Subject: Catapult robot for our second-year school kit

Hello,

We publish technology courses for schools and pack the kits that go with them. For next year's course we need a block-built catapult on wheels. A class builds it, drives it by remote control, throws balls with it, and then takes it apart for the next class. We pack 20,000 kits a year, and schools reorder by the term, so every kit must match the last.

The schools already have our drilled panels: 6 mm thick, with round 3.6 mm holes on a 6 mm square grid, the outer holes 4 mm from the edge. The new pieces must push together with these by hand, and survive some forty builds. Electrical units may arrive ready built.

It should throw balls of up to 40 mm and 10 g at least 0.4 m, turn on the spot, and drive at 0.25 m/s on a classroom table. Set to throw, it has to stand on a shelf space 380 mm long, 190 mm wide and 210 mm high. With its cells it should stay under 700 g.

It runs on AA cells and takes its orders from the schools' infrared handsets (38 kHz), from any side. One switch must stop everything. A loaded catapult must stay loaded when that switch is off. Whatever wears out in the throwing has to be changed by a pupil without taking the robot apart.

Pupils will put cells in backwards, lay coins across contacts and hold a driven wheel still. None of that may damage the kit. It is sold as a toy, so EN 71-1 applies.

Please send us your proposal.

Kind regards,
Head of course materials

The designer's answer:

I start with the loads. At the brief's limit of 700 g the robot weighs 6.9 N. A ball that leaves about 0.25 m above the table needs roughly 1.5 m/s to land 0.4 m away. The rest of the loads come from children: a hand on a wheel, a hand on the arm, and forty builds.

**Joining by hand**

The panels fix the 3.6 mm holes and the 6 mm grid. Loose connecting pins would work, but they get lost between classes, so I put studs on the edges of the blocks. A stud is a 3.2 mm square with rounded corners, 3.69 mm across them. Only four corners bed into the hole, by 0.09 mm on the diameter, to let a child push it home. At 2.9 mm long, two studs can enter one 6 mm hole from both sides. The blocks are ABS with sunk faces and a ring round each hole.

At 20,000 kits a year, every plastic piece is injection moulded. Straight blocks part at half their thickness, through the studs, and need no slides.

**Driving and turning**

A steered axle would need another servo and a linkage, and couldn't turn on the spot. Two driven wheels, 142 mm apart, can. With 62 mm tyres, 0.25 m/s is 77 rpm. A small 6 V motor runs at 12,000 rpm, so the reduction may be at most 156:1.

The motor won't fit across its own half of the chassis. Its can, tail boss and shaft take 25 + 2.3 + 6.3 = 33.6 mm, and the case walls bring that to 37 mm, where each side has 34 mm. I lay it fore and aft and turn the drive with a 10:24 crown stage. Three 10:28 stages follow, the last onto the output gear, then an open pair of 12:28 between the side plates, where pupils can watch it. At module 1.2 its centres are 24 mm apart, exactly four hole pitches. The total is 2.4 × 2.8³ × 2.33 = 123:1, which gives 98 rpm and 0.32 m/s unloaded.

At 0.25 m/s the motor still has 21% of its 0.003 N m stall torque. With 60% efficiency that is 0.047 N m at each wheel, or 3.0 N from both tyres. If all 6.9 N slid on the table at a friction of 0.4, the drag would be 2.8 N. A stalled motor puts 0.003 × 123 × 0.6 = 0.22 N m into the axle. On a 2.7 mm circle through the inner corners of its cross section, that is 58 MPa in shear, so the axles are glass-filled nylon and not ABS.

The tail needs support but no drive. A castor would have to swing round at each reversal. I use two wheels lying flat on upright shafts, which slide on their lower rear edges. They are also the widest points, so they roll along a wall when the tail brushes it. The robot stands 4.6° nose-up. The cells sit 69 mm behind the axle, where they hold the tail down; ahead of it they would lift it.

**Throwing**

A servo could swing the arm directly. At 270°/s a basket 206 mm from the pivot moves at 0.97 m/s, and the ball lands at most 0.24 m away. The energy has to be stored. A No. 19 rubber band does that, and schools can buy it anywhere. It is hitched on the tower's crossbar, runs over a rear strip and is trapped under the arm by one block. I estimate 0.17 N m at the cocked arm, and throws of about 0.45 m with 10 g and 0.6 m with 3 g.

The arm's blocks lie between two 3 mm frames, 14 mm deep overall. It turns on a fixed glass-filled nylon pin, with polyethylene bushes keeping it central. It swings 47° before the upper frame meets the tower. A rubber buffer takes the last 7°, bearing 42 mm above the pivot, where the bare stop would bear at only 26 mm.

**Staying loaded**

A pin through the arm, 126 mm from the pivot, holds up to 0.17 / 0.126 = 1.35 N. It sits on a 66 mm lever on a standard servo. With a straight lever, the servo's axis would lie on the lever's side of the arm, and the band would pull the latch open. I crank the horn by 11 mm, which puts the axis 4 mm past the arm's middle. The pull then closes the latch with up to 5 N mm, power or no power. Drawing the pin against a friction of 0.3 takes another 27 N mm, and the servo is rated at 140.

The pin goes 12 mm deep, so some 12° of swing frees it. Its tip is 1.2 mm wide and can find a 3.6 mm hole that is 1.2 mm off.

**Power and leads**

Four AA cells give 6 V. Both motors and the servo stalled draw 0.9 + 0.9 + 0.7 = 2.5 A, within the 3 A plugs. Two MOSFETs back to back block a reversed supply, and the slide switch works their gates, so it cuts every drive. Each motor has a 0.3 A resettable fuse. A rib between the terminals of each holder keeps a flat coin from bridging them.

The infrared receiver lies on top of the tower with its lens up, so that no side is masked while the arm is down. No lead crosses a moving joint. The motor leads are nipped in the case seam and the receiver's under its board. The battery leads thread no hole, so the holders come off with them.

Other materials follow the work. Most gears are acetal, with nylon for the motor pinion and the open pinion. Tyres are pressed from rubber. The controller tray is polycarbonate, because its clips bend. Motors, servo, springs, rivets, screws and steel pins are bought.

**Building it**

Gearmotors, cell holders, the servo on its posts and the receiver arrive closed. Pupils build each side of the chassis, join them with the end walls and the top plate, and plug in the servo. The pivot pin goes into one tower side, and the bushes and arm are threaded on before the tower is closed. The tower goes on the deck, and the chassis pushes on from behind. Then come the catch pin, band, tray, boards, plugs and cells.

**Against the brief**

- Size, set to throw: met, at about 340 × 171 × 187 mm in a space of 380 × 190 × 210 mm. The basket rises to about 270 mm in the throw.
- Mass: met on an estimate of 600 g.
- Throw of 0.4 m with 10 g: to be tested; the estimate is 0.45 m. A 40 mm ball fits the basket.
- 0.25 m/s: not shown yet; 3.0 N against 2.8 N, with all the weight sliding, leaves less than 10% on a guessed efficiency and friction. The tail's true load and the voltage lost in cells and fuses have to be worked in, and the efficiency is to be tested.
- Turning on the spot: to be tested, since the tail has to slide sideways.
- Fit with the panels: met in grid and nominal size; the grip is open, since moulding tolerances can use up the 0.09 mm. The schools' holes must be measured, and the studs gauged in every batch so that kits match. Forty builds: to be tested.
- Handset from any side: to be tested.
- One switch: to be tested; the circuit has it, but the board is drawn without it, the MOSFETs and the fuses, which must still be placed. Loaded with power off: met.
- Changing what wears: met for two parts; one block comes off for the band, and the buffer comes off with its strip. The arm's holes also rub on the pivot and catch pins; their wear has to be measured, and a pupil's way to change those blocks worked out.
- Reversed cells: missed in part. With all four reversed the board blocks the supply, but a single reversed cell is charged by the other three, and can leak or burst. Before release the holder must be changed so that a reversed cell makes no contact, and be tried with one.
- Coins: missed in part; the rib stops a flat coin at the cell terminals, but not surely one on edge, one slipped in between the cells and the holder's front wall bridges both poles, and the board's pins are open. Shorted cells can burn a hand, so before release the holders' terminals, the cells in them and the board's pins must be covered, with the switch left within reach, and be tried with coins. The model still lacks both the holder that keeps a reversed cell from making contact and these covers. A held wheel: to be tested with moist axles; 58 MPa is close to what damp glass-filled nylon bears in shear, so they may have to be steel.
- EN 71-1: to be tested; the catch pin is blunted for it.

Some weak spots remain. The arm must be held down lightly while the pin enters: I estimate that above 1.5 N at the basket it bends the hole out of reach, and that 6 N brings its root beam to two thirds of yield. A hand can press harder, so the arm needs a deeper root or a rest farther out before release. The tail slides where a castor would roll. The front strip clears the table by only 4 mm, so this is no robot for carpets.

design.py (build123d, millimetres) builds the pieces and their assembly, and ends with product, the parts list, where each made piece names the folder of its shop programs. Part 1 of 3:

FILE: design.py
"""Mobile catapult of a school block kit: two geared wheels, a band-sprung arm and a servo trigger."""

import math
from functools import cache

from build123d import *


# ---- The block system
PITCH, THICK, EDGE = 6, 6, 4  # EDGE: from the last hole to the block's side
HOLE, SHAFT_HOLE = 3.6, 5
RING_WALL, RIM, RECESS, CORING = 1, 0.7, 0.8, 1.3
GRIP, CRUSH = 0.04, 0.09  # interference on whole faces, and on narrow lands or soft polyethylene
STUD_D, STUD_FLATS, STUD_L, LEAD_IN = HOLE + CRUSH, 3.2, 2.9, 0.3
DIMPLE, DIMPLE_FLOOR = 1.4, 0.9
DRAFT = 0.6
FRAME_W, FRAME_T, FRAME_RECESS, FRAME_RIM, FRAME_NOTCH = 10.3, 3, 0.5, 1.5, 5.2
SPACER_STRIP_W = THICK  # flush with the blocks that it joins
BEND, BENT_ROOT_HOLES, BENT_TIP_HOLES = 45, 6, 5
ADAPTER_W, ADAPTER_T, ADAPTER_CHANNEL, ADAPTER_RECESS, GUSSET, GUSSET_T, ADAPTER_MARK = 8, 3, 5.5, 0.9, 2.5, 1.2, 1.4
CROSS_D, CROSS_RIB = 3.4, 1.9  # the ribs bear a stalled wheel's 0.22 N m
BORE_LAND = 5.6  # the length over which a long hub grips its shaft
PLAY = 0.1  # end play of what turns
BUSH_D, BUSH_WAIST, BUSH_L, BUSH_FLANGE, BUSH_SLIT = 8, 6, 5.8, 1.1, 0.8
SPACER_D, SPACER_L = 6, 2
GATE_D, GATE_WELL_D, GATE_WELL = 0.8, 1.4, 0.15  # gears are pin-gated in a well on web or hub
HEAD_D, HEAD_T, NECK_D, NECK_T = 8.4, 1.6, 6.4, 1
JOURNAL = SHAFT_HOLE - 0.2


def half(holes):
    """Half the length of a block with so many holes in a row."""
    return (holes - 1) * PITCH / 2 + EDGE


def row(holes):
    return [(i - (holes - 1) / 2) * PITCH for i in range(holes)]


# ---- Where the blocks sit, on the model's own grid: y runs back from the front wall's face
DECK_Y, DECK_Z = THICK + half(17), 30
DECK_TOP, DECK_END = DECK_Z + THICK / 2, DECK_Y + half(17)
WALL_Z = DECK_Z - 2 * PITCH
BEAM_X, BEAM_Y, BEAM_Z = 5 * PITCH, THICK + half(11), DECK_TOP + EDGE
PROP_Y = BEAM_Y - 4 * PITCH
TOWER_X, TOWER_Y, TOWER_Z = 2 * PITCH, DECK_END - half(5), DECK_TOP + half(23)
TOWER_SIDE, TOWER_FRONT, TOWER_TOP = TOWER_X + THICK / 2, TOWER_Y - half(5), TOWER_Z + half(23)
FACING_Y = TOWER_FRONT - THICK / 2
RUNG_Z = [TOWER_Z + k * PITCH for k in (2, 4, 6, 10)]
CROSSBAR_Z = TOWER_Z + 8 * PITCH
STRIP_Z = [TOWER_Z + k * PITCH for k in (1, 3, 5, 7, 11)]
CHASSIS_Z = DECK_TOP + half(5)
CHASSIS_FRONT = DECK_END + THICK / 2
CHASSIS_REAR = CHASSIS_FRONT + 10 * PITCH
TIE_Z = [CHASSIS_Z - PITCH, CHASSIS_Z + 2 * PITCH]
INNER_X = half(11) + THICK / 2
GEAR_X = INNER_X + THICK / 2 + EDGE
OUTER_X, OUTER_Y = GEAR_X + EDGE + THICK / 2, CHASSIS_FRONT + 11 * PITCH
OUTER_FACE = OUTER_X + THICK / 2
AXLE_Y, AXLE_Z, MOTOR_Z = CHASSIS_FRONT + 5 * PITCH, CHASSIS_Z - 2 * PITCH, CHASSIS_Z + 2 * PITCH

# ---- Drive wheels and the open gear stage
TYRE_R, TYRE_W, TYRE_WALL, TYRE_SHOULDER, TREAD_HALF = 31, 20, 2.4, 3.2, 4
NOTCHES, NOTCH_W, NOTCH_FROM, NOTCH_DEPTH, TREAD_GROOVE = 60, 1.5, 5.2, 1.1, 0.5
SEAT_R, FLANGE_R, FLANGE_T, BARREL_WALL = 22.8, 24, 1.3, 1.7
STRETCH = 0.5  # by which a tyre's radius is smaller than its seat's
SPOKES, SPOKE_W, SPOKE_T, SPOKE_KNEE, SPOKE_END, NAVE_D, NAVE_TOP, NAVE_BACK = 5, 7, 2.6, 12, 3.5, 7.6, 6.5, 11
WHEEL_X = OUTER_FACE + PLAY + BUSH_L + NAVE_BACK
OPEN_MODULE, OPEN_PINION, OPEN_WHEEL, OPEN_SHIFT, OPEN_FACE, OPEN_WEB = 1.2, 12, 28, 0.2, 5, 2
OPEN_HUB_D, OPEN_HUB_L, OPEN_RIM_D = 7, 2 * (EDGE - PLAY), 26.5
HUB_GATES = PolarLocations(2.4, 4, start_angle=45)  # between the arms of the cross
AXLE_FROM = half(11) - PLAY
AXLE_L = WHEEL_X + NAVE_TOP - AXLE_FROM

# ---- Gearmotor: origin on the output axis at the mounting face, output toward +x
MODULE, PINION, WHEEL, CROWN, SHIFT = 0.5, 10, 28, 24, 0.3
LAY_Y = -MODULE * (PINION + WHEEL) / 2
PIN_D, PIN_BORE, LAY_PIN_L, OUT_PIN_L = 2, 2.15, 22, 10
WHEEL_FACE, COMPOUND_L, OUTPUT_FACE = 2, 5.2, 2.7
CASE_H, CASE_WALL, CASE_FACE_WALL, CASE_RIB, CASE_CORNER = 9, 1.4, 2, 1.6, 1.5
CASE_W, CASE_FRONT, CASE_BACK = 33.6, -18.5, 16
CAN_D, CAN_FLATS, CAN_L, BELL_L, NOSE_D, NOSE_L, TAIL_D, TAIL_L = 20.1, 15.1, 25, 5, 6.15, 1.7, 10, 2.3  # FA-130 can
SPINDLE_L = 6.3  # the shaft is ordered to this length from the can's face, so that it ends short of the crown's pin
CAN_X, CAN_Y = -CASE_W + CASE_WALL + (CAN_D + PLAY) / 2, -0.7
CAN_END = CAN_Y + CAN_L + PLAY
BAY_X = CAN_X + (CAN_D + PLAY) / 2 + CASE_RIB
SECOND_X, THIRD_X, OUTPUT_X = BAY_X + 2 * PLAY, -CASE_FACE_WALL - PLAY - COMPOUND_L, -CASE_FACE_WALL - 2 * PLAY - OUTPUT_FACE
CROWN_TOOTH_H, CROWN_ROOT, CROWN_TIP, CROWN_R0, CROWN_R1, CROWN_DISC = 1.1, 1.1, 0.24, 5.9, 6.9, 1.4
CROWN_X = CAN_X + MODULE * (PINION / 2 + SHIFT + 1.2)  # the plane of the tooth roots
CROWN_HUB_D, CROWN_STUB_D, CROWN_STUB_L, CROWN_PINION_FACE, PINION_FACE = 6.5, 4, 3, 3.4, 3
LAY_RIB_X, LAY_RIB_T = CROWN_X - CROWN_STUB_L - 2 * PLAY, 2.4  # the end play lies here, since the mesh pushes the crown the other way
LAY_PIN_X, OUT_PIN_X = -1.1 - LAY_PIN_L, BAY_X - CASE_RIB + PLAY
MOTOR_PINION_Y = LAY_Y + CROWN_R1 + PLAY
BOSS_INSET, BOSS_D, SPIGOT_D, SPIGOT_H, SCREW_SEAT = 3.5, 6.6, 4.2, 1, 3.5
CASE_SCREWS = [(-CASE_W + BOSS_INSET, CASE_FRONT + BOSS_INSET), (-BOSS_INSET, CASE_BACK - BOSS_INSET)]
PILOT, CLEAR, COUNTERBORE = 1.7, 2.4, 4.6  # for ST2.2 tapping screws
TERMINAL_X, TERMINAL_Y, TERMINAL_H = 3.5, CAN_Y + CAN_L - BELL_L / 2, 2
WIRE_D, PINCH = 1.2, 0.2  # the leads, and how far a case squeezes them where they leave
LEAD_X, POCKET_H = -5.4, 4  # the wall in whose seam the lead is trapped; the pocket that covers the tags
WEB_GATES = PolarLocations(4, 3)
OUTPUT_L = OUTER_FACE - half(11) - 1
GEAR_RATIO = CROWN / PINION * (WHEEL / PINION) ** 3 * OPEN_WHEEL / OPEN_PINION
MOTOR_RPM, MOTOR_STALL, MOTOR_RATED, EFFICIENCY = 12000, 0.003, 0.001, 0.6

# ---- Tail: the left one mirrors the right
ROLLER_R, ROLLER_SEAT_R, ROLLER_H, ROLLER_FLANGE, ROLLER_EDGE, ROLLER_WALL = 19.6, 17.6, 16, 2.4, 1.2, 1.6
ROLLER_TYRE_R, ROLLER_RIBS, ROLLER_GROOVE, ROLLER_HOLES = 20.5, 80, 0.4, 6
BEND_Y = OUTER_Y + 12 * PITCH
ROLLER_X = GEAR_X + BENT_TIP_HOLES * PITCH * math.sin(math.radians(BEND))
ROLLER_Y = BEND_Y + BENT_TIP_HOLES * PITCH * math.cos(math.radians(BEND))
ROLLER_TOP = AXLE_Z - THICK / 2 - PLAY
TAIL_SHAFT_L, TAIL_SHAFT_TOP = 25, AXLE_Z + THICK / 2 + PLAY + BUSH_L

# ---- Servo and trigger
SERVO_L, SERVO_W, SERVO_H, SERVO_OFFSET, SERVO_BOSS_D, SERVO_BOSS_H = 40, 20, 33.1, 10, 13, 2.5  # standard hobby servo
LUG_Z, LUG_T, LUG_L, LUG_SPAN, LUG_PITCH, LUG_HOLE, LEAD_Z = 26.6, 2.5, 54, 48, 10, 3.2, 7
SPLINE_D, SPLINE_ROOT, SPLINE_TEETH, SPLINE_L, SPLINE_TAPPED = 5.9, 5.4, 25, 4, 7.5  # 25T servo spline
POST_L, POST_W, POST_BAR, POST_BOSS_L, POST_PILOT = 34, 15.6, 2.4, 10, 2.3  # the servo hangs by its lugs, clear of the wall
POST_Y = CHASSIS_REAR + THICK / 2
SERVO_X, SERVO_Y, SERVO_Z = PITCH, POST_Y + POST_L - LUG_Z, CHASSIS_Z - 8  # the middle of its base
TRIGGER_X = SERVO_X - SERVO_OFFSET
LEVER, LEAN, HORN_HUB_D, HORN_HOLES = 11 * PITCH, 4, 8, 5
CRANK = 11  # the horn's offset: the servo's axis lies beyond the arm, so the band pulls the trigger shut and the pin keeps its height
CATCH_D, CATCH_DEPTH, CATCH_NOSE, CATCH_TIP_D, CATCH_SHANK = 2.4, 12, 4, 1.2, 4  # the pin goes right through the arm
TRIGGER_SWING, RELEASED = 45, 20  # out to the side plate; where the pin stands clear of the arm

# ---- Arm: y runs along it from the pivot, z square to it
PIVOT_Y, PIVOT_Z = TOWER_Y + 2 * PITCH, TOWER_Z - 4 * PITCH
ROOT_S, STRIP_S, TIP_S, CATCH_S = 5 * PITCH, 15 * PITCH, 25 * PITCH, 21 * PITCH
STRIP_T = EDGE + FRAME_T
BASKET_S = TIP_S + half(11) + THICK + half(5)  # the basket is centred on the arm, whatever lean the pivot's play gives it
FLOOR_T, BASKET_WALL_X = 4, 5 * PITCH  # the yellow bars stand 2 above the basket's floor
BAND_D, BAND_X, BAND_S = 0.8, PITCH / 2, STRIP_S + PITCH + (STUD_FLATS + 0.8) / 2
CATCH_X = TRIGGER_X + CRANK * math.cos(math.radians(LEAN)) + LEVER * math.sin(math.radians(LEAN))
CATCH_REACH = (CATCH_X - THICK / 2) / math.cos(math.radians(LEAN))
CATCH_Z = SERVO_Z + LEVER * math.cos(math.radians(LEAN)) + (CATCH_REACH - CRANK) * math.sin(math.radians(LEAN))
COCKED = math.degrees(math.asin((CATCH_Z + (HOLE - CATCH_D) / 2 - PIVOT_Z) / CATCH_S))  # the hole's floor bears on the catch
LEVER_Y = PIVOT_Y + CATCH_S * math.cos(math.radians(COCKED))
HORN_BACK = LEVER_Y - EDGE - SERVO_Y  # above the servo's base
HEEL_R, HEEL = math.hypot(STRIP_S - half(21), STRIP_T), math.atan2(STRIP_T, STRIP_S - half(21))  # the upper frame's end, which meets the last stop
THROW = math.degrees(math.acos((DECK_END + FRAME_T - PIVOT_Y) / HEEL_R) - HEEL) - COCKED  # up to the tower's lowest rear strip
BUFFER_D, BUFFER_TIP_D, BUFFER_L, BUFFER_BARB, BUFFER_Z = 10, 7, 15, 0.5, STRIP_Z[1]
BUFFERED = 7  # the last degrees of the throw, which the buffer takes
REST_Y, REST_Z = AXLE_Y - PITCH, MOTOR_Z + CASE_H + THICK
REST_W, REST_H, CHEEK_H, CHEEK_T, CHEEK_LEAD = 6, 2.25, 8, 2.2, 1.2  # held lightly on the rest, the arm has its hole in line with the pin
CHEEK_X = -FRAME_W / 2 - 2 * PLAY
SEAT_Y, SEAT_Z = REST_Y - REST_W / 2 - PIVOT_Y, REST_Z + REST_H - PIVOT_Z  # the rest's front edge, from the pivot
PRESSED = math.degrees(math.atan2(SEAT_Z, SEAT_Y) + math.asin(STRIP_T / math.hypot(SEAT_Y, SEAT_Z))) - COCKED

# ---- Cell holder for two IEC LR6 (AA) cells
CELL_D, CELL_L, CELL_PIP_D, CELL_PIP_L, CELL_GAP = 14.3, 50.3, 5.1, 1.2, 15.4
HOLDER_L, HOLDER_W, HOLDER_H, HOLDER_END, HOLDER_WALL, HOLDER_SIDE = 58, 33, 13.5, 1.6, 1.3, 8.5
HOLDER_LIP_L, HOLDER_LIP_H, HOLDER_BARB, HOLDER_FAIRING = 20, 13.5, 1, 5.5
DIVIDER_L, DIVIDER_T, DIVIDER_H = 30, 1.2, 11  # 13.4 from each lip, which keeps in one cell of 13.7 to 14.5
GUARD_H, GUARD_FROM = 2.8, 6  # a rib between the terminals, so that a coin can't bridge them
HOLDER_Y, HOLDER_STUDS = OUTER_Y + 5.5 * PITCH, (7 * PITCH, 2 * PITCH)
CELL_Z = HOLDER_WALL + CELL_D / 2
HOLDER_LIP_Y = (CELL_GAP + CELL_D) / 2 - HOLDER_BARB
HOLDER_CATCH = CELL_Z + math.sqrt(CELL_D * HOLDER_BARB - HOLDER_BARB**2) + PLAY
RIVET_D, RIVET_HEAD_D, RIVET_HEAD_H, RIVET_BORE, RIVET_ROLL, SPRING_WIRE, SPRING_D = 2, 3.5, 1.2, 1.2, 0.5, 0.6, 9.6
TAG_D, TAG_T, TAG_L, TAG_BARREL_D, TAG_BARREL_L, TAG_LEAN = 4.5, 0.6, 9, 2.4, 5, 35  # crimp ring terminal
CONTACT_X = HOLDER_L / 2 - HOLDER_END
SPRING_H = 2 * CONTACT_X - RIVET_HEAD_H - CELL_L + 0.2  # pressed 0.2 further by the cell; 8 when free

# ---- Controller: origin on top of the deck beams, at their middle
TRAY_X, TRAY_FRONT, TRAY_REAR, TRAY_H, TRAY_WALL, TRAY_CORNER, TRAY_NOTCH_X = 35, -38.5, 31.5, 6, 1.5, 3, 25
TRAY_BOSS_D, TRAY_BOSS_H = 6, 2.9
TRAY_LIP_H, TRAY_LIPS = 8.5, [(-34.5, -31), (-17, 3), (19, 30.5)]
BOARD_W, BOARD_L, BOARD_T, BOARD_Y, BOARD_Z = 56, 69, 1.6, -3.5, 7
CLIP_Y, CLIP_L, CLIP_T, CLIP_BARB, CLIP_H = (-24, 12), 8, 1.3, 0.5, 11.5
CLIP_Z = BOARD_Z + BOARD_T + 0.25  # the barbs still close over the thickest laminate
PEG_D, PEG_HOLE, PEG_POST_D, PEGS = 2.3, 2.6, 3.4, [(-13, -8), (15, 13)]  # on the board
PIN_PITCH, PIN_SIDE, PIN_UP, PIN_DOWN, PIN_DRILL, HEADER_H, PLUG_H = 2.54, 0.64, 6, 3, 1, 2.5, 14
INPUT_X, INPUT_PORTS, OUTPUT_PORT_X, OUTPUT_PORTS, PORT_Y = -22.8, 9, 19.3, 7, -30.3
RECEIVER_PORT, SERVO_PORT = (INPUT_X, PORT_Y + 8 * PIN_PITCH), (OUTPUT_PORT_X, PORT_Y + 3 * PIN_PITCH)
MOTOR_PORTS = [(21.5, 0), (-24.5, -1)]
POWER_PORT, XH_PITCH, XH_L, XH_W, XH_H, XH_WALL, XH_PLUG_H = (9, 29.5), 2.5, 7.4, 5.8, 7, 0.8, 11.5  # JST XH, 2 poles

# ---- Receiver
RECEIVER_W, RECEIVER_L, RECEIVER_H, RECEIVER_WALL, RECEIVER_NOTCH = 24, 34, 6, 1.2, 4.4
RECEIVER_BOARD_T, RECEIVER_LEDGE, RECEIVER_SCREW = 1.6, 5.2, (0, 0)
RECEIVER_PADS_Y, RECEIVER_PAD_PITCH = -7.5, 3.6  # where the lead is soldered
SADDLE_W, SADDLE_T = 7, 1.4  # the board squeezes the lead onto it
EYE_AT, EYE_W, EYE_L, EYE_T, EYE_LENS_D, EYE_LEG, EYE_BEND = (4, 4.5), 6, 7, 2.8, 4, 0.5, 1.5  # infrared module with legs at 2.54, laid on its back
RECEIVER_BOARD = (RECEIVER_W - 2 * RECEIVER_WALL - 0.3, RECEIVER_L - 2 * RECEIVER_WALL - 0.3)

# ---- Stance: it rests on its tyres and on the rear edges of the tail wheels
SKID_Y, SKID_Z = ROLLER_Y + ROLLER_R - ROLLER_EDGE - AXLE_Y, AXLE_Z - (ROLLER_TOP - ROLLER_H + ROLLER_EDGE)
NOSE_UP = math.degrees(math.asin((TYRE_R - ROLLER_EDGE) / math.hypot(SKID_Y, SKID_Z)) - math.atan2(SKID_Z, SKID_Y))

RIGHT, LEFT, BACK, FRONT, UP, DOWN = (1, 0, 0), (-1, 0, 0), (0, 1, 0), (0, -1, 0), (0, 0, 1), (0, 0, -1)
ABOVE, BELOW = (Align.CENTER, Align.CENTER, Align.MIN), (Align.CENTER, Align.CENTER, Align.MAX)


# ---- Shared features
def patch(x0, x1, y0, y1, radius=0):
    """A rectangular sketch between two corners."""
    with BuildSketch() as sketch:
        with Locations(((x0 + x1) / 2, (y0 + y1) / 2)):
            Rectangle(abs(x1 - x0), abs(y1 - y0))
        if radius:
            fillet(sketch.vertices(), radius)
    return sketch.sketch


def stud_section():
    """A rounded square, whose corners bed into a hole as crush ribs."""
    with BuildSketch() as sketch:
        RectangleRounded(STUD_FLATS, STUD_FLATS, (STUD_FLATS * math.sqrt(2) - STUD_D) / (2 * math.sqrt(2) - 2))
    return sketch.sketch


@cache
def stud(dimpled=False):
    """A stud along +z with its lead-in; its root reaches into the drafted wall."""
    with BuildPart() as part:
        extrude(Pos(Z=-0.2) * stud_section(), amount=STUD_L + 0.2)
        chamfer(part.edges().group_by(Axis.Z)[-1], LEAD_IN)
        if dimpled:
            with Locations(*[(0, side * (DIMPLE_FLOOR + 1), 0.5 + DIMPLE / 2) for side in (1, -1)]):
                Box(DIMPLE, 2, DIMPLE, mode=Mode.SUBTRACT)
    return part.part


def outward(x, y, angle):
    """Where a stud leaves a block's edge, pointing at that angle."""
    return Pos(x, y) * Rot(Z=angle) * Plane.YZ.location


def cross(across=CROSS_D, rib=CROSS_RIB):
    """The section of the kit's shafts."""
    with BuildSketch() as sketch:
        Rectangle(across + 1, rib)
        Rectangle(rib, across + 1)
        Circle(across / 2, mode=Mode.INTERSECT)
    return sketch.sketch


def cross_bore():
    return cross(CROSS_D - CRUSH, CROSS_RIB - GRIP)


def hub_bore():
    """A long cross bore: it grips about z = 0 and opens toward both ends."""
    with BuildPart() as part:
        extrude(cross_bore(), amount=BORE_LAND / 2)
        extrude(Pos(Z=BORE_LAND / 2) * cross_bore(), amount=TYRE_W / 2, taper=-DRAFT)
        mirror(about=Plane.XY)
    return part.part


@cache
def cross_shaft(length, across=CROSS_D, both=False):
    """A length of cross shaft along +z, with a lead-in at its tip or at both ends."""
    r, start = across / 2, LEAD_IN if both else 0
    with BuildPart() as part:
        with BuildSketch(Plane.XZ):
            Polygon((0, 0), (r - start, 0), (r, LEAD_IN), (r, length - LEAD_IN), (r - LEAD_IN, length), (0, length), align=None)
        revolve(axis=Axis.Z)
        extrude(cross(across + 1), amount=length, mode=Mode.INTERSECT)
    return part.part


def gate_wells(gates, z=0):
    """Wells in the face at that height, in which the stubs of pin gates lie."""
    with BuildPart() as part:
        with Locations((0, 0, z)), Locations(*gates):
            Cylinder(GATE_WELL_D / 2, 2 * GATE_WELL)
    return part.part


def teeth(module, count, shift, phase=0):
    """Involute gear outline, 20 degrees; a tooth lies on +x, or a gap if phase is 0.5."""
    pitch_r, pressure = module * count / 2, math.radians(20)
    base, tip, root = pitch_r * math.cos(pressure), pitch_r + module * (1 + shift), pitch_r - module * (1.25 - shift)
    thickness = module * (math.pi / 2 + 2 * shift * math.tan(pressure) - 0.08)
    involute = lambda a: math.tan(a) - a
    flank = lambda r: thickness / (2 * pitch_r) + involute(pressure) - involute(math.acos(min(base / r, 1)))
    start = max(base, root)
    radii = (start, (2 * start + tip) / 3, tip)
    with BuildSketch() as sketch:
        with BuildLine():
            for k in range(count):
                middle, step = 2 * math.pi * (k + phase) / count, 2 * math.pi / count
                at = lambda r, a: (r * math.cos(middle + a), r * math.sin(middle + a))
                for side in (-1, 1):
                    ThreePointArc(*[at(r, side * flank(r)) for r in radii])
                    if root < base:
                        Line(at(root, side * flank(base)), at(base, side * flank(base)))
                ThreePointArc(at(tip, -flank(tip)), at(tip, 0), at(tip, flank(tip)))
                ThreePointArc(at(root, flank(start)), at(root, step / 2), at(root, step - flank(start)))
        make_face()
    return sketch.sketch


def spline(grow=0):
    """The 25T servo spline."""
    with BuildSketch() as sketch:
        RegularPolygon((SPLINE_D + grow) / 2, SPLINE_TEETH)
        with PolarLocations((SPLINE_D + grow) / 2, SPLINE_TEETH, start_angle=180 / SPLINE_TEETH):
            Rectangle(*[(SPLINE_D - SPLINE_ROOT) / math.sqrt(2)] * 2, rotation=45, mode=Mode.SUBTRACT)
    return sketch.sketch


def perforated(outline, holes, shaft_holes=(), studs=(), cored=None, thick=THICK, recess=RECESS, rim=RIM):
    """A kit block: a plate parted at half its thickness, with ringed holes, sunk faces and studs on its edges. Within `cored` the faces sink deeper."""
    bores = [(at, SHAFT_HOLE if at in shaft_holes else HOLE) for at in holes]
    with BuildSketch() as field:
        add(outline)
        offset(amount=-rim, kind=Kind.INTERSECTION)
        add([Pos(at) * Face(Wire.make_circle(d / 2 + RING_WALL)) for at, d in bores], mode=Mode.SUBTRACT)
    with BuildSketch() as drilling:
        add([Pos(at) * Face(Wire.make_circle(d / 2)) for at, d in bores])
    with BuildPart() as block:
        extrude(outline, amount=thick / 2, taper=DRAFT)
        extrude(Pos(Z=thick / 2) * field.sketch, amount=recess, dir=(0, 0, -1), mode=Mode.SUBTRACT)
        if cored:
            extrude(Pos(Z=thick / 2) * (field.sketch & cored), amount=CORING, dir=(0, 0, -1), mode=Mode.SUBTRACT)
        extrude(drilling.sketch, amount=thick / 2, mode=Mode.SUBTRACT)
        mirror(about=Plane.XY)
        if studs:
            with Locations(*studs):
                add(stud(dimpled=True))
    return block.part


def straight_block(across, along, shaft_holes=(), thick=THICK):
    """Studs stand at the odd holes on the +x and +y edges and at the even ones opposite, so that neighbours interleave."""
    xs, ys, x, y = row(along), row(across), half(along), half(across)
    studs = [outward(a, y, 90) for a in xs[::2]] + [outward(a, -y, -90) for a in xs[1::2]]
    studs += [outward(x, b, 0) for b in ys[::2]] + [outward(-x, b, 180) for b in ys[1::2] or ys]
    cored = patch(xs[0], xs[-1], ys[0], ys[-1]) if across > 1 and thick == THICK else None
    return perforated(patch(-x, x, -y, y), [(a, b) for a in xs for b in ys], shaft_holes, studs, cored, thick)


def plate(across, along, thick=THICK):
    """A wide block, with a shaft hole at the middle of each edge."""
    x, y = row(along)[-1], row(across)[-1]
    return straight_block(across, along, [(x, 0), (-x, 0), (0, y), (0, -y)], thick)


def frame(holes):
    with BuildSketch() as outline:
        RectangleRounded(2 * half(holes), FRAME_W, 1.2)
    with BuildPart() as part:
        add(perforated(outline.sketch, [(x, 0) for x in row(holes)], thick=FRAME_T, recess=FRAME_RECESS, rim=FRAME_RIM))
        with GridLocations((holes + 1) * PITCH, 0, 2, 1):
            Cylinder(FRAME_NOTCH / 2, FRAME_T, mode=Mode.SUBTRACT)
    return part.part


def pin_head():
    """A pin's flat head and neck, under z = 0."""
    with BuildPart() as part:
        with Locations((0, 0, -NECK_T)):
            Cylinder(HEAD_D / 2, HEAD_T, align=BELOW)
        fillet(part.edges().filter_by(GeomType.CIRCLE), 0.5)
        Cylinder(NECK_D / 2, NECK_T, align=BELOW)
    return part.part


# ---- Blocks
def make_block_15():
    return straight_block(1, 5)


def make_block_111():
    return straight_block(1, 11, [(0, 0)])


def make_block_35():
    return straight_block(3, 5, [(0, -PITCH)])


def make_block_511():
    return plate(5, 11)


def make_block_523():
    return plate(5, 23)


def make_block_1117():
    return plate(11, 17)


def make_basket_floor():
    """A thin 5 x 11 plate. The rings of its end rows rise to a block's full thickness, and carry the side walls."""
    with BuildPart() as part:
        add(plate(5, 11, FLOOR_T))
        with BuildSketch():
            for y in row(5):
                bore = HOLE if y else SHAFT_HOLE
                with Locations((BASKET_WALL_X, y), (-BASKET_WALL_X, y)):
                    Circle(bore / 2 + RING_WALL)
                    Circle(bore / 2, mode=Mode.SUBTRACT)
        extrude(amount=THICK / 2, both=True)
    return part.part


def make_bent_block():
    """The root leg runs along -x from the corner hole, the tip leg at BEND toward +y."""
    tip = lambda s, t=0: tuple((Rot(Z=BEND) * Pos(s, t)).position)[:2]
    root_end, tip_end, mitre = -BENT_ROOT_HOLES * PITCH - EDGE, BENT_TIP_HOLES * PITCH + EDGE, EDGE * math.tan(math.radians(BEND / 2))
    with BuildSketch() as outline:
        Polygon((root_end, -EDGE), (mitre, -EDGE), tip(tip_end, -EDGE), tip(tip_end, EDGE), (-mitre, EDGE), (root_end, EDGE), align=None)
    holes = [(-k * PITCH, 0) for k in range(BENT_ROOT_HOLES + 1)] + [tip(k * PITCH) for k in range(1, BENT_TIP_HOLES + 1)]
    studs = [outward(-k * PITCH, EDGE, 90) for k in (1, 3, 5)] + [outward(-k * PITCH, -EDGE, -90) for k in (2, 4, 6)]
    studs += [outward(*tip(k * PITCH, EDGE), BEND + 90) for k in (2, 4)] + [outward(*tip(k * PITCH, -EDGE), BEND - 90) for k in (1, 3)]
    studs += [outward(root_end, 0, 180), outward(*tip(tip_end), BEND)]
    return perforated(outline.sketch, holes, [(-4 * PITCH, 0), tip(3 * PITCH)], studs)


def make_frame_21():
    return frame(21)


def make_frame_5():
    return frame(5)


def make_spacer_strip():
    with BuildPart() as part:
        extrude(patch(-half(5), half(5), -SPACER_STRIP_W / 2, SPACER_STRIP_W / 2, 0.5), amount=FRAME_T / 2, both=True, taper=DRAFT)
        with GridLocations(PITCH, 0, 5, 1):
            Hole(HOLE / 2)
    return part.part


def make_l_adapter():
    """The leg along x plugs in beside a block's face, and has a channel; the leg along y plugs in beside a block's edge, and has a nut pocket."""
    first = (THICK / 2, EDGE)
    ends = [at + 2 * PITCH + EDGE for at in first]
    legs = (Plane((first[0] + PITCH, 0, 0), (1, 0, 0), (0, -1, 0)), Plane((0, first[1] + PITCH, 0), (0, 1, 0), (-1, 0, 0)))
    toe, floor, nut = ADAPTER_T + GUSSET, ADAPTER_T - ADAPTER_RECESS, ADAPTER_CHANNEL / 2
    with BuildPart() as part:
        with BuildSketch():
            Polygon((0, 0), (ends[0], 0), (ends[0], ADAPTER_T), (toe, ADAPTER_T), (ADAPTER_T, toe), (ADAPTER_T, ends[1]), (0, ends[1]), align=None)
        extrude(amount=ADAPTER_W / 2, both=True, taper=DRAFT)
        with BuildSketch(Plane.YZ.offset(ADAPTER_T)), Locations(*[(toe, side * (ADAPTER_W - GUSSET_T) / 4) for side in (1, -1)]):
            Rectangle(2 * GUSSET, (ADAPTER_W - 3 * GUSSET_T) / 2)
        extrude(amount=GUSSET, mode=Mode.SUBTRACT)
        for leg in legs:
            with Locations(leg), GridLocations(2 * PITCH, 0, 2, 1):
                add(stud())
            with BuildSketch(leg.offset(0.1)):
                Circle(HOLE / 2)
            extrude(amount=-ADAPTER_T - 0.2, mode=Mode.SUBTRACT)
        with BuildSketch(legs[0].offset(-floor).rotated((0, 0, -DRAFT))):
            RegularPolygon(nut, 6, major_radius=False)
            Polygon((0, -nut), (2 * PITCH, -nut - 0.15), (2 * PITCH, nut + 0.15), (0, nut), align=None)
        extrude(amount=-ADAPTER_RECESS - LEAD_IN, mode=Mode.SUBTRACT)
        with BuildSketch(legs[1].offset(-floor)):
            RegularPolygon(nut, 6, major_radius=False)
            with Locations((PITCH, 0)):
                RegularPolygon(ADAPTER_MARK, 3)
        extrude(amount=-ADAPTER_RECESS - PLAY, mode=Mode.SUBTRACT)
    return part.part


# ---- Shafts and bushes
def make_bush():
    with BuildPart() as part:
        with BuildSketch(Plane.XZ):
            add(patch(0, BUSH_D / 2, 0, BUSH_L))
            add(patch(BUSH_WAIST / 2, BUSH_D, BUSH_FLANGE, BUSH_L - BUSH_FLANGE, 0.5), mode=Mode.SUBTRACT)
        revolve(axis=Axis.Z)
        extrude(cross_bore(), amount=BUSH_L, mode=Mode.SUBTRACT)
        with Locations(Plane.XY, Plane((0, 0, BUSH_L), z_dir=DOWN)):
            Cone(CROSS_D / 2 + LEAD_IN, CROSS_RIB / 2, (CROSS_D - CROSS_RIB) / 2 + LEAD_IN, align=ABOVE, mode=Mode.SUBTRACT)
        with Locations((0, 0, BUSH_L / 2)):
            Box(BUSH_D, BUSH_SLIT, BUSH_L - 2 * BUSH_FLANGE - 1, mode=Mode.SUBTRACT)
    return part.part


def make_spacer():
    """Its spigot plugs into the lever, where it steadies the catch pin's slim end."""
    with BuildPart() as part:
        Cylinder(SPACER_D / 2, SPACER_L, align=ABOVE)
        Cylinder((HOLE + CRUSH) / 2, THICK - CATCH_SHANK - 2 * PLAY, align=BELOW)
        chamfer(part.edges().sort_by(Axis.Z)[-1], LEAD_IN)
        chamfer(part.edges().sort_by(Axis.Z)[0], PLAY)
        Hole((CATCH_D - CRUSH) / 2)
    return part.part


def make_tail_shaft():
    with BuildPart() as part:
        add(cross_shaft(TAIL_SHAFT_L, both=True))
    return part.part


def make_axle():
    """The head stays behind the inner plate, in whose shaft hole the wider cross runs."""
    with BuildPart() as part:
        Cylinder(HEAD_D / 2, HEAD_T, align=BELOW)
        fillet(part.edges().sort_by(Axis.Z)[0], 0.5)
        add(cross_shaft(THICK + 2 * PLAY, JOURNAL))
        add(cross_shaft(AXLE_L))
    return part.part


def make_pivot_pin():
    with BuildPart() as part:
        add(pin_head())
        Cylinder((HOLE + GRIP) / 2, THICK - 2, align=ABOVE)
        chamfer(part.edges().sort_by(Axis.Z)[-1], PLAY)
        add(cross_shaft(2 * TOWER_SIDE + PLAY + BUSH_L))
    return part.part


def make_catch_pin():
    nose = THICK / 2 + CATCH_REACH + CATCH_DEPTH - CATCH_NOSE
    with BuildPart() as part:
        add(pin_head())
        extrude(Rot(Z=45) * stud_section(), amount=CATCH_SHANK)  # it grips in the lever as a stud does
        chamfer(part.edges().group_by(Axis.Z)[-1], LEAD_IN)
        Cylinder(CATCH_D / 2, nose, align=ABOVE)
        with Locations((0, 0, nose)):
            Cone(CATCH_D / 2, CATCH_TIP_D / 2, CATCH_NOSE, align=ABOVE)
        fillet(part.edges().sort_by(Axis.Z)[-1], LEAD_IN)
    return part.part


# ---- The arm's stops
def make_arm_rest():
    """Plugs into the top plate. The cocked arm's heel lies over its seat, and its cheek keeps the arm from sliding off the catch pin."""
    left, w, back = -2 * PITCH - EDGE, REST_W / 2, CHEEK_X - CHEEK_T
    with BuildPart() as part:
        with BuildSketch(Plane.XZ):
            Polygon((left, 0), (EDGE, 0), (EDGE, REST_H), (CHEEK_X, REST_H), (CHEEK_X - PLAY / 2, CHEEK_H - 2 * CHEEK_LEAD), (CHEEK_X - CHEEK_LEAD, CHEEK_H),
                    (back + PLAY, CHEEK_H), (back, REST_H + 1), (back - 1, REST_H), (left, REST_H), align=None)
        extrude(amount=w, both=True)
        extrude(patch(left, EDGE, -w, w, 0.5), amount=CHEEK_H, taper=DRAFT, mode=Mode.INTERSECT)
        with Locations(Rot(X=180)), Locations((0, 0), (-2 * PITCH, 0)):
            add(stud())
    return part.part


def make_buffer():
    """A push-in rubber bumper along +z; its barb snaps behind a frame."""
    tip, stem = BUFFER_TIP_D / 2, HOLE / 2 - PLAY / 2
    with BuildPart() as part:
        with BuildSketch(Plane.XZ):
            with BuildLine():
                Polyline((0, BUFFER_L), (0, -2 * FRAME_T), (stem - BUFFER_BARB, -2 * FRAME_T), (HOLE / 2 + BUFFER_BARB, -FRAME_T - 0.5), (HOLE / 2 + BUFFER_BARB, -FRAME_T),
                         (stem, -FRAME_T), (stem, 0), (BUFFER_D / 2, 0), (tip, BUFFER_L - tip))
                RadiusArc((tip, BUFFER_L - tip), (0, BUFFER_L), -tip)
            make_face()
        revolve(axis=Axis.Z)
    return part.part


# ---- Open gears and wheels
def make_open_pinion():
    with BuildPart() as part:
        extrude(teeth(OPEN_MODULE, OPEN_PINION, OPEN_SHIFT), amount=(OPEN_FACE + 1) / 2, both=True)
        Cylinder(OPEN_HUB_D / 2, OPEN_HUB_L)
        with BuildSketch(*[Plane.XY.offset(side * (OPEN_FACE + 1 + OPEN_WEB) / 4) for side in (1, -1)]):
            Circle(OPEN_HUB_D / 2 + 1.2)
            Circle(OPEN_HUB_D / 2, mode=Mode.SUBTRACT)
        extrude(amount=(OPEN_FACE + 1 - OPEN_WEB) / 4, both=True, mode=Mode.SUBTRACT)
        extrude(cross_bore(), amount=OPEN_HUB_L, both=True, mode=Mode.SUBTRACT)
        add(gate_wells(HUB_GATES, OPEN_HUB_L / 2), mode=Mode.SUBTRACT)
    return part.part


def make_open_gear():
    with BuildPart() as part:
        extrude(teeth(OPEN_MODULE, OPEN_WHEEL, -OPEN_SHIFT, 0.5), amount=OPEN_FACE / 2, both=True)
        Hole(OPEN_RIM_D / 2)
        Cylinder(OPEN_RIM_D / 2, OPEN_WEB)
        Cylinder(OPEN_HUB_D / 2, OPEN_HUB_L)
        with PolarLocations(PITCH * math.sqrt(2), 4, start_angle=45):
            Hole(HOLE / 2)
        extrude(cross_bore(), amount=OPEN_HUB_L, both=True, mode=Mode.SUBTRACT)
        add(gate_wells(HUB_GATES, OPEN_HUB_L / 2), mode=Mode.SUBTRACT)
    return part.part


def make_wheel_hub():
    """+z is the outside: five spokes fall from the nave into the barrel."""
    w, bore = TYRE_W / 2, SEAT_R - BARREL_WALL
    slope = w * math.tan(math.radians(1.5))
    with BuildPart() as part:
        with BuildPart(mode=Mode.PRIVATE) as spoke:
            with BuildSketch(Plane.XZ):
                Polygon((2, NAVE_TOP - SPOKE_T - 0.4), (SPOKE_KNEE, NAVE_TOP - SPOKE_T - 2.4), (bore + 0.5, SPOKE_END - SPOKE_T),
                        (bore + 0.5, SPOKE_END), (SPOKE_KNEE, NAVE_TOP - 2.4), (SPOKE_KNEE, NAVE_TOP - 1.4), (2, NAVE_TOP), align=None)
            extrude(amount=SPOKE_W / 2, both=True)
            with BuildSketch(Plane.XY.offset(NAVE_TOP - 2.4)), Locations((SPOKE_KNEE - 3.6, 0)):
                RectangleRounded(4.8, SPOKE_W - 2.4, 0.6)
            extrude(amount=w, mode=Mode.SUBTRACT)
        with PolarLocations(0, SPOKES):
            add(spoke.part)
        with BuildSketch(Plane.XZ):
            Polygon((bore - slope, SPOKE_END - SPOKE_T / 2), (bore, -w), (FLANGE_R, -w), (FLANGE_R, FLANGE_T - w), (SEAT_R, FLANGE_T - w),
                    (SEAT_R, w - FLANGE_T), (FLANGE_R, w - FLANGE_T), (FLANGE_R, w), (bore, w), align=None)
        revolve(axis=Axis.Z)
        with Locations((0, 0, -NAVE_BACK)):
            Cone(NAVE_D / 2 - slope, NAVE_D / 2, NAVE_BACK + NAVE_TOP - 1, align=ABOVE)
        with Locations((0, 0, NAVE_TOP - 1)):
            Cylinder(NAVE_D / 2, 1.8, align=ABOVE)
        add(hub_bore(), mode=Mode.SUBTRACT)
    return part.part


def tyre_hollow():
    """The section of the room inside the tyre."""
    w = TYRE_W / 2 - FLANGE_T - TYRE_WALL + 0.6
    with BuildSketch(Plane.XZ) as sketch:
        add(patch(SEAT_R - 4, TYRE_R - TYRE_WALL - 0.4, -w, w, 2.5))
    return sketch.sketch


def make_tyre():
    w = TYRE_W / 2
    with BuildPart() as part:
        with BuildSketch(Plane.XZ):
            with BuildLine():
                Polyline((FLANGE_R + 0.2, w - 0.3), (FLANGE_R + 0.2, w - FLANGE_T), (SEAT_R - STRETCH, w - FLANGE_T), (SEAT_R - STRETCH, 0))
                Polyline((TYRE_R, 0), (TYRE_R, TREAD_HALF), (TYRE_R - TREAD_GROOVE, TREAD_HALF + TREAD_GROOVE / 2),
                         (TYRE_R, TREAD_HALF + TREAD_GROOVE), (TYRE_R - 0.2, w - TYRE_SHOULDER + 0.3))
                RadiusArc((TYRE_R - 0.2, w - TYRE_SHOULDER + 0.3), (TYRE_R - 0.2 - TYRE_SHOULDER, w + 0.3), -TYRE_SHOULDER)
                Line((TYRE_R - 0.2 - TYRE_SHOULDER, w + 0.3), (FLANGE_R + 0.2, w - 0.3))
                Line((SEAT_R - STRETCH, 0), (TYRE_R, 0))
            make_face()
        revolve(axis=Axis.Z)
        with BuildPart(mode=Mode.PRIVATE) as notch:
            with BuildSketch(Plane.XZ):
                Polygon((TYRE_R - NOTCH_DEPTH, NOTCH_FROM), (TYRE_R + 1, NOTCH_FROM), (TYRE_R + 1, w + 1),
                        (TYRE_R - 5.5, w + 1), (TYRE_R - 2, w - 2), align=None)
            extrude(amount=NOTCH_W / 2, both=True)
        with PolarLocations(0, NOTCHES, start_angle=180 / NOTCHES):
            add(notch.part, mode=Mode.SUBTRACT)
        mirror(about=Plane.XY)
        revolve(tyre_hollow(), axis=Axis.Z, mode=Mode.SUBTRACT)
    return part.part


def make_tail_hub():
    """A spool under z = 0, closed on top and hollow from below."""
    bore, slope = ROLLER_SEAT_R - ROLLER_WALL, ROLLER_H * math.tan(math.radians(1))
    with BuildPart() as part:
        with BuildSketch(Plane.XZ) as section:
            Polygon((0, 0), (0, 2 - ROLLER_H), (NAVE_D / 2, 2 - ROLLER_H), (NAVE_D / 2 + slope, -2), (bore - slope, -2), (bore, -ROLLER_H),
                    (ROLLER_R, -ROLLER_H), (ROLLER_R, ROLLER_FLANGE - ROLLER_H), (ROLLER_SEAT_R, ROLLER_FLANGE - ROLLER_H),
                    (ROLLER_SEAT_R, -ROLLER_FLANGE), (ROLLER_R, -ROLLER_FLANGE), (ROLLER_R, 0), align=None)
            rim = section.vertices().group_by(Axis.X)[-1].sort_by(Axis.Y)
            fillet([rim[0], rim[-1]], ROLLER_EDGE)
        revolve(axis=Axis.Z)
        with PolarLocations(2 * PITCH, ROLLER_HOLES):
            Hole(HOLE / 2)
        with Locations((0, 0, -ROLLER_H / 2)):
            add(hub_bore(), mode=Mode.SUBTRACT)
    return part.part


def make_tail_tyre():
    with BuildPart() as part:
        with BuildSketch():
            Circle(ROLLER_TYRE_R)
            Circle(ROLLER_SEAT_R - STRETCH, mode=Mode.SUBTRACT)
            with PolarLocations(ROLLER_TYRE_R, ROLLER_RIBS, start_angle=180 / ROLLER_RIBS):
                Circle(ROLLER_GROOVE, mode=Mode.SUBTRACT)
        extrude(amount=ROLLER_H / 2 - ROLLER_FLANGE, both=True)
    return part.part


# ---- Gearmotor
def case_outline():
    with BuildSketch() as outline:
        Polygon((-CASE_W, CASE_FRONT), (0, CASE_FRONT), (0, CASE_BACK), (LEAD_X, CASE_BACK), (LEAD_X, CAN_END + CASE_WALL),
                (-CASE_W, CAN_END + CASE_WALL), align=None)
        fillet(outline.vertices(), CASE_CORNER)
    return outline.sketch


def tag_pocket(wall=0):
    """The outline of the pocket under the motor's tags, or of the room in it."""
    return patch(CAN_X - 2 * TERMINAL_X + wall, LEAD_X - 2 * PLAY - wall, CASE_BACK + 1 + wall, CAN_END + CASE_WALL - 2 * PLAY - wall, 2 - wall)


@cache
def case_half():
    """The shell above the split, with a flared half seat for the motor, both pins and the output, and a notch that grips the lead."""
    left, front, right, rib = -CASE_W + CASE_WALL, CASE_FRONT + CASE_WALL, -CASE_FACE_WALL, CAN_Y - PLAY
    with BuildPart() as part:
        extrude(case_outline(), amount=CASE_H, taper=DRAFT)
        with BuildSketch():
            Polygon((left, front), (right, front), (right, CASE_BACK - CASE_WALL), (BAY_X, CASE_BACK - CASE_WALL), (BAY_X, rib - 1.3), (left, rib - 1.3), align=None)
            add(patch(left, BAY_X - CASE_RIB, rib, CAN_END))
        extrude(amount=CASE_H - CASE_WALL, taper=DRAFT, mode=Mode.SUBTRACT)
        extrude(patch(CAN_X, LEAD_X - CASE_WALL, CASE_BACK + 1, CAN_END), amount=CASE_H - CASE_WALL, taper=DRAFT, mode=Mode.SUBTRACT)
        extrude(patch(LAY_RIB_X - LAY_RIB_T, LAY_RIB_X, front - 0.5, LAY_Y + 2.2), amount=CASE_H - 1, taper=-DRAFT)
        for (x, y), side in zip(CASE_SCREWS, (-1, 1)):
            with BuildSketch() as boss:
                add(patch(x - side * BOSS_D / 2, x + side * 2.6, y - side * BOSS_D / 2, y + side * 2.6))
                fillet(boss.vertices().sort_by_distance((CAN_X / 2, 0, 0))[0], BOSS_D / 2)
            extrude(amount=CASE_H - 1, taper=-DRAFT)
        seats = [(d, Plane((CAN_X, y0, 0), RIGHT, BACK), y1 - y0) for d, y0, y1 in ((NOSE_D + PLAY, rib - 2, rib + 1), (TAIL_D + PLAY, CAN_END - 1, CAN_END + 2))]
        seats += [(d, Plane((x0, y, 0), BACK, RIGHT), length) for d, y, x0, length in (
            (PIN_D, LAY_Y, LAY_PIN_X - PLAY, LAY_PIN_L + 2 * PLAY), (PIN_BORE, 0, BAY_X - CASE_RIB - 1, CASE_RIB + 2), (SHAFT_HOLE, 0, right - 1, CASE_FACE_WALL + 2))]
        for d, plane, length in seats:
            with BuildSketch(plane):
                Circle(d / 2)
                RegularPolygon(d / 2 + LEAD_IN, 4)
            extrude(amount=length, mode=Mode.SUBTRACT)
        with Locations((LEAD_X - CASE_WALL / 2, TERMINAL_Y, 0)):
            Box(CASE_WALL + 1, 2 * WIRE_D + 2 * PLAY, WIRE_D - PINCH, mode=Mode.SUBTRACT)
    return part.part


def make_motor_lid():
    with BuildPart() as part:
        add(case_half())
        with Locations(*[(-EDGE - k * PITCH, side * 2 * PITCH, CASE_H) for k in (0, 3) for side in (1, -1)]):
            add(stud())
        with Locations(*CASE_SCREWS):
            Cylinder(SPIGOT_D / 2, SPIGOT_H, align=BELOW)
            with Locations((0, 0, -SPIGOT_H)):
                Cylinder(PILOT / 2, CASE_H - 1, align=ABOVE, mode=Mode.SUBTRACT)
    return part.part


def make_motor_base():
    with BuildPart() as part:
        add(case_half().mirror(Plane.XY))
        with Locations(*[Pos(0, side * 2 * PITCH, -PITCH) * Plane.YZ.location for side in (1, -1)]):
            add(stud())
        with Locations(*CASE_SCREWS):
            Cylinder(SPIGOT_D / 2 + PLAY, SPIGOT_H + 2 * PLAY, align=BELOW, mode=Mode.SUBTRACT)
            Hole(CLEAR / 2)
        with BuildSketch(Plane.XY.offset(-CASE_H)), Locations(*CASE_SCREWS):
            Circle(COUNTERBORE / 2 + PLAY)
        extrude(amount=CASE_H - SCREW_SEAT, taper=DRAFT, mode=Mode.SUBTRACT)
        extrude(Pos(Z=-CASE_H) * tag_pocket(), amount=-POCKET_H, taper=DRAFT)
        extrude(Pos(Z=CASE_WALL - CASE_H) * tag_pocket(CASE_WALL), amount=-POCKET_H, taper=DRAFT, mode=Mode.SUBTRACT)
    return part.part


def make_motor_can():
    """The shaft points along +z from the front face; the two tags stand on the -y flat."""
    with BuildPart() as part:
        with BuildSketch():
            Circle(CAN_D / 2)
            Rectangle(CAN_D + 1, CAN_FLATS, mode=Mode.INTERSECT)
        extrude(amount=-CAN_L)
        Cylinder(NOSE_D / 2, NOSE_L, align=ABOVE)
        Cylinder(TAIL_D / 2, CAN_L + TAIL_L, align=BELOW)
        with Locations(*[(side * TERMINAL_X, -CAN_FLATS / 2, BELL_L / 2 - CAN_L) for side in (1, -1)]):
            Box(0.4, 2 * TERMINAL_H, 2)
        with Locations((0, 0, NOSE_L)):
            Cylinder(PIN_D / 2 + 0.03, NOSE_L + CAN_L, align=BELOW, mode=Mode.SUBTRACT)
    return part.part


def make_motor_rotor():
    with BuildPart() as part:
        with Locations((0, 0, SPINDLE_L)):
            Cylinder(PIN_D / 2, SPINDLE_L + CAN_L - PLAY, align=BELOW)
        chamfer(part.edges().sort_by(Axis.Z)[-1], 0.2)
    return part.part


def make_motor_pinion():
    with BuildPart() as part:
        extrude(teeth(MODULE, PINION, SHIFT), amount=PINION_FACE)
        Hole((PIN_D - GRIP) / 2)
    return part.part


def make_crown_gear():
    """z = 0 is the plane of the crown's tooth roots; its pinion lies toward +z."""
    top = THIRD_X - PLAY / 2 - CROWN_X
    with BuildPart() as part:
        Cylinder(CROWN_R1 + PLAY, CROWN_DISC, align=ABOVE)
        Cylinder(CROWN_STUB_D / 2, CROWN_STUB_L, align=BELOW)
        Cone(CROWN_HUB_D / 2 + PLAY, CROWN_HUB_D / 2, top - CROWN_PINION_FACE, align=ABOVE)
        extrude(Pos(Z=top - CROWN_PINION_FACE) * teeth(MODULE, PINION, SHIFT), amount=CROWN_PINION_FACE)
        with BuildPart(mode=Mode.PRIVATE) as tooth:
            with BuildSketch(Plane.YZ.offset(CROWN_R0)):
                Polygon((-CROWN_ROOT / 2, 0), (-CROWN_TIP / 2, -CROWN_TOOTH_H), (CROWN_TIP / 2, -CROWN_TOOTH_H), (CROWN_ROOT / 2, 0), align=None)
            extrude(amount=CROWN_R1 - CROWN_R0)
        with PolarLocations(0, CROWN, start_angle=180 / CROWN):
            add(tooth.part)
        Hole(PIN_BORE / 2)
    return part.part


def make_compound_gear():
    with BuildPart() as part:
        extrude(teeth(MODULE, WHEEL, -SHIFT, 0.5), amount=WHEEL_FACE)
        extrude(teeth(MODULE, PINION, SHIFT), amount=COMPOUND_L)
        Hole(PIN_BORE / 2)
        add(gate_wells(WEB_GATES), mode=Mode.SUBTRACT)
    return part.part


def make_output_gear():
    with BuildPart() as part:
        extrude(teeth(MODULE, WHEEL, -SHIFT, 0.5), amount=OUTPUT_FACE)
        Cylinder(JOURNAL / 2, -OUTPUT_X, align=ABOVE)
        add(cross_shaft(OUTPUT_L - OUTPUT_X))
        Cylinder((PIN_D - GRIP) / 2, OUT_PIN_X + OUT_PIN_L - OUTPUT_X, align=ABOVE, mode=Mode.SUBTRACT)
        add(gate_wells(WEB_GATES), mode=Mode.SUBTRACT)
    return part.part


# ---- Servo and trigger
def make_servo_case():
    """The output points along +z, SERVO_OFFSET from the end where the lead leaves."""
    with BuildPart() as part:
        with Locations((-SERVO_OFFSET, 0)):
            Box(SERVO_L, SERVO_W, SERVO_H, align=ABOVE)
        fillet(part.edges().filter_by(Axis.Z), 1.5)
        with BuildSketch(Plane.XY.offset(LUG_Z)), Locations((-SERVO_OFFSET, 0)):
            RectangleRounded(LUG_L, SERVO_W - 2, 1.5)
            with GridLocations(LUG_SPAN, LUG_PITCH, 2, 2):
                Circle(LUG_HOLE / 2, mode=Mode.SUBTRACT)
        extrude(amount=LUG_T)
        with Locations((0, 0, SERVO_H)):
            Cylinder(SERVO_BOSS_D / 2, SERVO_BOSS_H, align=ABOVE)
        with Locations((0, 0, SERVO_H + SERVO_BOSS_H)):
            Cylinder(SPLINE_D / 2 + 0.1, 2 * SPLINE_L, align=BELOW, mode=Mode.SUBTRACT)
        with Locations((SERVO_L / 2 - SERVO_OFFSET, 0, LEAD_Z)):
            Box(2, 6, 3.5)
    return part.part

def make_servo_output():
    with BuildPart() as part:
        Cylinder(SPLINE_D / 2 + 0.05, 2 * SPLINE_L - PLAY, align=BELOW)
        extrude(spline(), amount=SPLINE_L)
        with Locations((0, 0, SPLINE_L)):
            Cylinder(2.5 / 2, SPLINE_TAPPED + 1, align=BELOW, mode=Mode.SUBTRACT)
    return part.part


def make_servo_post():
    """Plugs into the rear wall at x = 0 and carries one lug; the lead passes its window"""
    w, boss = POST_W / 2, POST_L - POST_BOSS_L
    with BuildPart() as part:
        extrude(patch(0, POST_L, -w, w), amount=THICK / 2, both=True)
        with BuildSketch():
            add(patch(POST_BAR, boss, POST_BAR - w, w - POST_BAR, 1))
            add(patch(boss - 3, POST_L - POST_BAR, w - LUG_PITCH, LUG_PITCH - w, 1))
        extrude(amount=THICK / 2, both=True, taper=-DRAFT, mode=Mode.SUBTRACT)
        with Locations(*[outward(0, CHASSIS_Z - k * PITCH - SERVO_Z, 180) for k in (1, 2)]):
            add(stud(dimpled=True))
        with Locations(*[outward(POST_L, side * LUG_PITCH / 2, 180) for side in (1, -1)]):
            Cylinder(POST_PILOT / 2, POST_BOSS_L - 1.8, align=ABOVE, mode=Mode.SUBTRACT)
    return part.part


def make_servo_horn():
    """A strip of five holes along +x, CRANK beside the axis; its back is at z = 0 and the spline's hub below."""
    w, end, spline_top = FRAME_W / 2, HORN_HOLES * PITCH + EDGE + 1, SERVO_H + SERVO_BOSS_H + SPLINE_L - HORN_BACK
    with BuildPart() as part:
        with BuildSketch() as outline:
            Polygon((-w, -w), (w, -w), (w, CRANK - w), (end, CRANK - w), (end, CRANK + w), (-w, CRANK + w), align=None)
            fillet(outline.vertices(), 2)
        extrude(amount=-FRAME_T, taper=DRAFT)
        with BuildSketch():
            Circle(HORN_HUB_D / 2 + PLAY)
        extrude(amount=spline_top - SPLINE_L + 0.5, taper=DRAFT)
        with Locations(*[(k * PITCH, CRANK) for k in range(1, HORN_HOLES + 1)]):
            Cylinder(HOLE / 2, FRAME_T, align=BELOW, mode=Mode.SUBTRACT)
        extrude(Pos(Z=spline_top) * spline(-GRIP), amount=-SPLINE_L, mode=Mode.SUBTRACT)
        Hole(2.7 / 2)
    return part.part


# ---- Cell holders
def holder_windows():
    """Openings in the floor under the lips."""
    with BuildSketch() as sketch:
        for side in (1, -1):
            add(patch(-HOLDER_LIP_L / 2, HOLDER_LIP_L / 2, side * (HOLDER_LIP_Y - 1), side * (HOLDER_W / 2 - HOLDER_WALL + PLAY)))
    return sketch.sketch


def make_cell_holder():
    """Open toward +z; a lip on each side wall snaps over a cell and keeps it against the divider, above a window in the floor."""
    x, y, lip = HOLDER_L / 2, HOLDER_W / 2, HOLDER_LIP_L / 2
    inner, barb = y - HOLDER_WALL, HOLDER_LIP_Y
    lean = (HOLDER_SIDE - HOLDER_WALL) * math.tan(math.radians(DRAFT))
    with BuildPart() as part:
        with BuildSketch(Plane.YZ):
            Trapezoid(HOLDER_W + 2 * lean, HOLDER_H, 90 - DRAFT, align=(Align.CENTER, Align.MIN))
        extrude(amount=x, both=True)
        extrude(Pos(Z=HOLDER_WALL) * patch(lean - CONTACT_X, CONTACT_X - lean, lean - inner, inner - lean), amount=HOLDER_H, taper=-DRAFT, mode=Mode.SUBTRACT)
        with BuildSketch(Plane.XZ):
            add(patch(0.4 - CONTACT_X, CONTACT_X - 0.4, HOLDER_SIDE, 2 * HOLDER_H + HOLDER_FAIRING, HOLDER_FAIRING))
        extrude(amount=y + 1, both=True, mode=Mode.SUBTRACT)
        with BuildPart():
            with BuildSketch(Plane.YZ):
                with BuildLine():
                    Polyline((barb + 1, HOLDER_LIP_H), (barb + 0.4, HOLDER_LIP_H), (barb, HOLDER_CATCH + 0.4), (barb, HOLDER_CATCH))
                    RadiusArc((barb, HOLDER_CATCH), (inner - PLAY, HOLDER_SIDE + 0.6), CELL_D * 0.6)
                    Polyline((inner - PLAY, HOLDER_SIDE + 0.6), (inner - PLAY, HOLDER_SIDE), (y - 0.05, HOLDER_SIDE))
                    RadiusArc((y - 0.05, HOLDER_SIDE), (barb + 1, HOLDER_LIP_H), -CELL_D * 0.6)
                make_face()
            extrude(amount=lip, both=True)
            extrude(patch(-lip, lip, 0, HOLDER_W), amount=HOLDER_H, taper=DRAFT, mode=Mode.INTERSECT)
            mirror(about=Plane.XZ)
        extrude(holder_windows(), amount=HOLDER_SIDE + 0.6, taper=DRAFT, mode=Mode.SUBTRACT)
        extrude(Pos(Z=HOLDER_WALL) * patch(-DIVIDER_L / 2, DIVIDER_L / 2, -DIVIDER_T / 2, DIVIDER_T / 2), amount=DIVIDER_H - HOLDER_WALL, taper=DRAFT)
        extrude(Plane.YZ.offset(-x) * patch(-HOLDER_END / 2, HOLDER_END / 2, GUARD_FROM, HOLDER_H - 0.5), amount=-GUARD_H, taper=DRAFT)
        with Locations(Plane.YZ), Locations(*[(side * CELL_GAP / 2, CELL_Z) for side in (1, -1)]):
            Cylinder(RIVET_D / 2 + 0.05, HOLDER_L + 2, mode=Mode.SUBTRACT)
        with Locations(Rot(X=180)), GridLocations(*HOLDER_STUDS, 2, 2):
            add(stud())
    return part.part


def make_cell():
    with BuildPart() as part:
        Cylinder(CELL_D / 2, CELL_L - CELL_PIP_L, align=ABOVE)
        chamfer(part.edges().filter_by(GeomType.CIRCLE), 0.4)
        Cylinder(CELL_PIP_D / 2, CELL_L, align=ABOVE)
    return part.part


def coil(stations, centre=0):
    """Points of a wire wound clockwise from +y, through stations of (turns, radius, height)."""
    points = []
    for (t0, r0, z0), (t1, r1, z1) in zip(stations, stations[1:]):
        steps = round((t1 - t0) * 16)
        for k in range(steps):
            f = k / steps
            points.append(Vector(centre, 0, 0) + Vector(0, r0 + (r1 - r0) * f, z0 + (z1 - z0) * f).rotate(Axis.Z, -360 * (t0 + (t1 - t0) * f)))
    return points


def contact_spring(height, tail=False):
    """An eye for the rivet, a turn outward, and a conical coil. The tail runs under the coil to an eye for the other cell's plus rivet."""
    r, eye, outer, top = SPRING_WIRE / 2, (RIVET_D + SPRING_WIRE) / 2 + 0.05, (SPRING_D - SPRING_WIRE) / 2, height - SPRING_WIRE / 2
    over = r + SPRING_WIRE + PLAY
    points = coil([(0, eye, r), (0.5, eye, r), (0.625, 2.2, r), (0.75, 3.4, over), (0.875, 4.2, over), (1.125, outer, r), (1.375, outer, r), (3.375, 2.4, top), (4, 2.3, top)])
    if tail:
        points = coil([(-0.75, eye, r), (0, eye, r)], -CELL_GAP) + [Vector(-CELL_GAP * k / 24, eye, r) for k in range(24, 0, -1)] + points
    with BuildPart() as part:
        with BuildLine() as path:
            wire = Spline(*points)
        with BuildSketch(Plane(wire @ 0, z_dir=wire % 0)):
            Circle(r)
        sweep(path=path.line)
    return part.part


def make_cell_spring():
    """At the front; its cell's plus rivet stands on the link's eye."""
    return contact_spring(SPRING_H - SPRING_WIRE)


def make_link_spring():
    """At the rear, where it puts both cells in series."""
    return contact_spring(SPRING_H, tail=True)


def rivet(grip):
    """A semi-tubular rivet as set: a domed head, and a hollow tail that is rolled over."""
    with BuildPart() as part:
        with BuildSketch(Plane.XZ):
            with BuildLine():
                Polyline((RIVET_HEAD_D / 2, 0), (RIVET_D / 2, 0), (RIVET_D / 2, -grip), (RIVET_HEAD_D / 2, -grip))
                ThreePointArc((RIVET_HEAD_D / 2, -grip), ((RIVET_HEAD_D + RIVET_BORE) / 4, -grip - RIVET_ROLL), (RIVET_BORE / 2, -grip))
                Polyline((RIVET_BORE / 2, -grip), (RIVET_BORE / 2, -grip / 2), (0, -grip / 2), (0, RIVET_HEAD_H))
                TangentArc((0, RIVET_HEAD_H), (RIVET_HEAD_D / 2, 0), tangent=(1, 0))
            make_face()
        revolve(axis=Axis.Z)
    return part.part


def make_plus_rivet():
    """It clamps a ring terminal at the front, and the link's eye at the rear."""
    return rivet(HOLDER_END + TAG_T)


def make_spring_rivet():
    return rivet(HOLDER_END + SPRING_WIRE)


def make_terminal_rivet():
    return rivet(HOLDER_END + SPRING_WIRE + TAG_T)
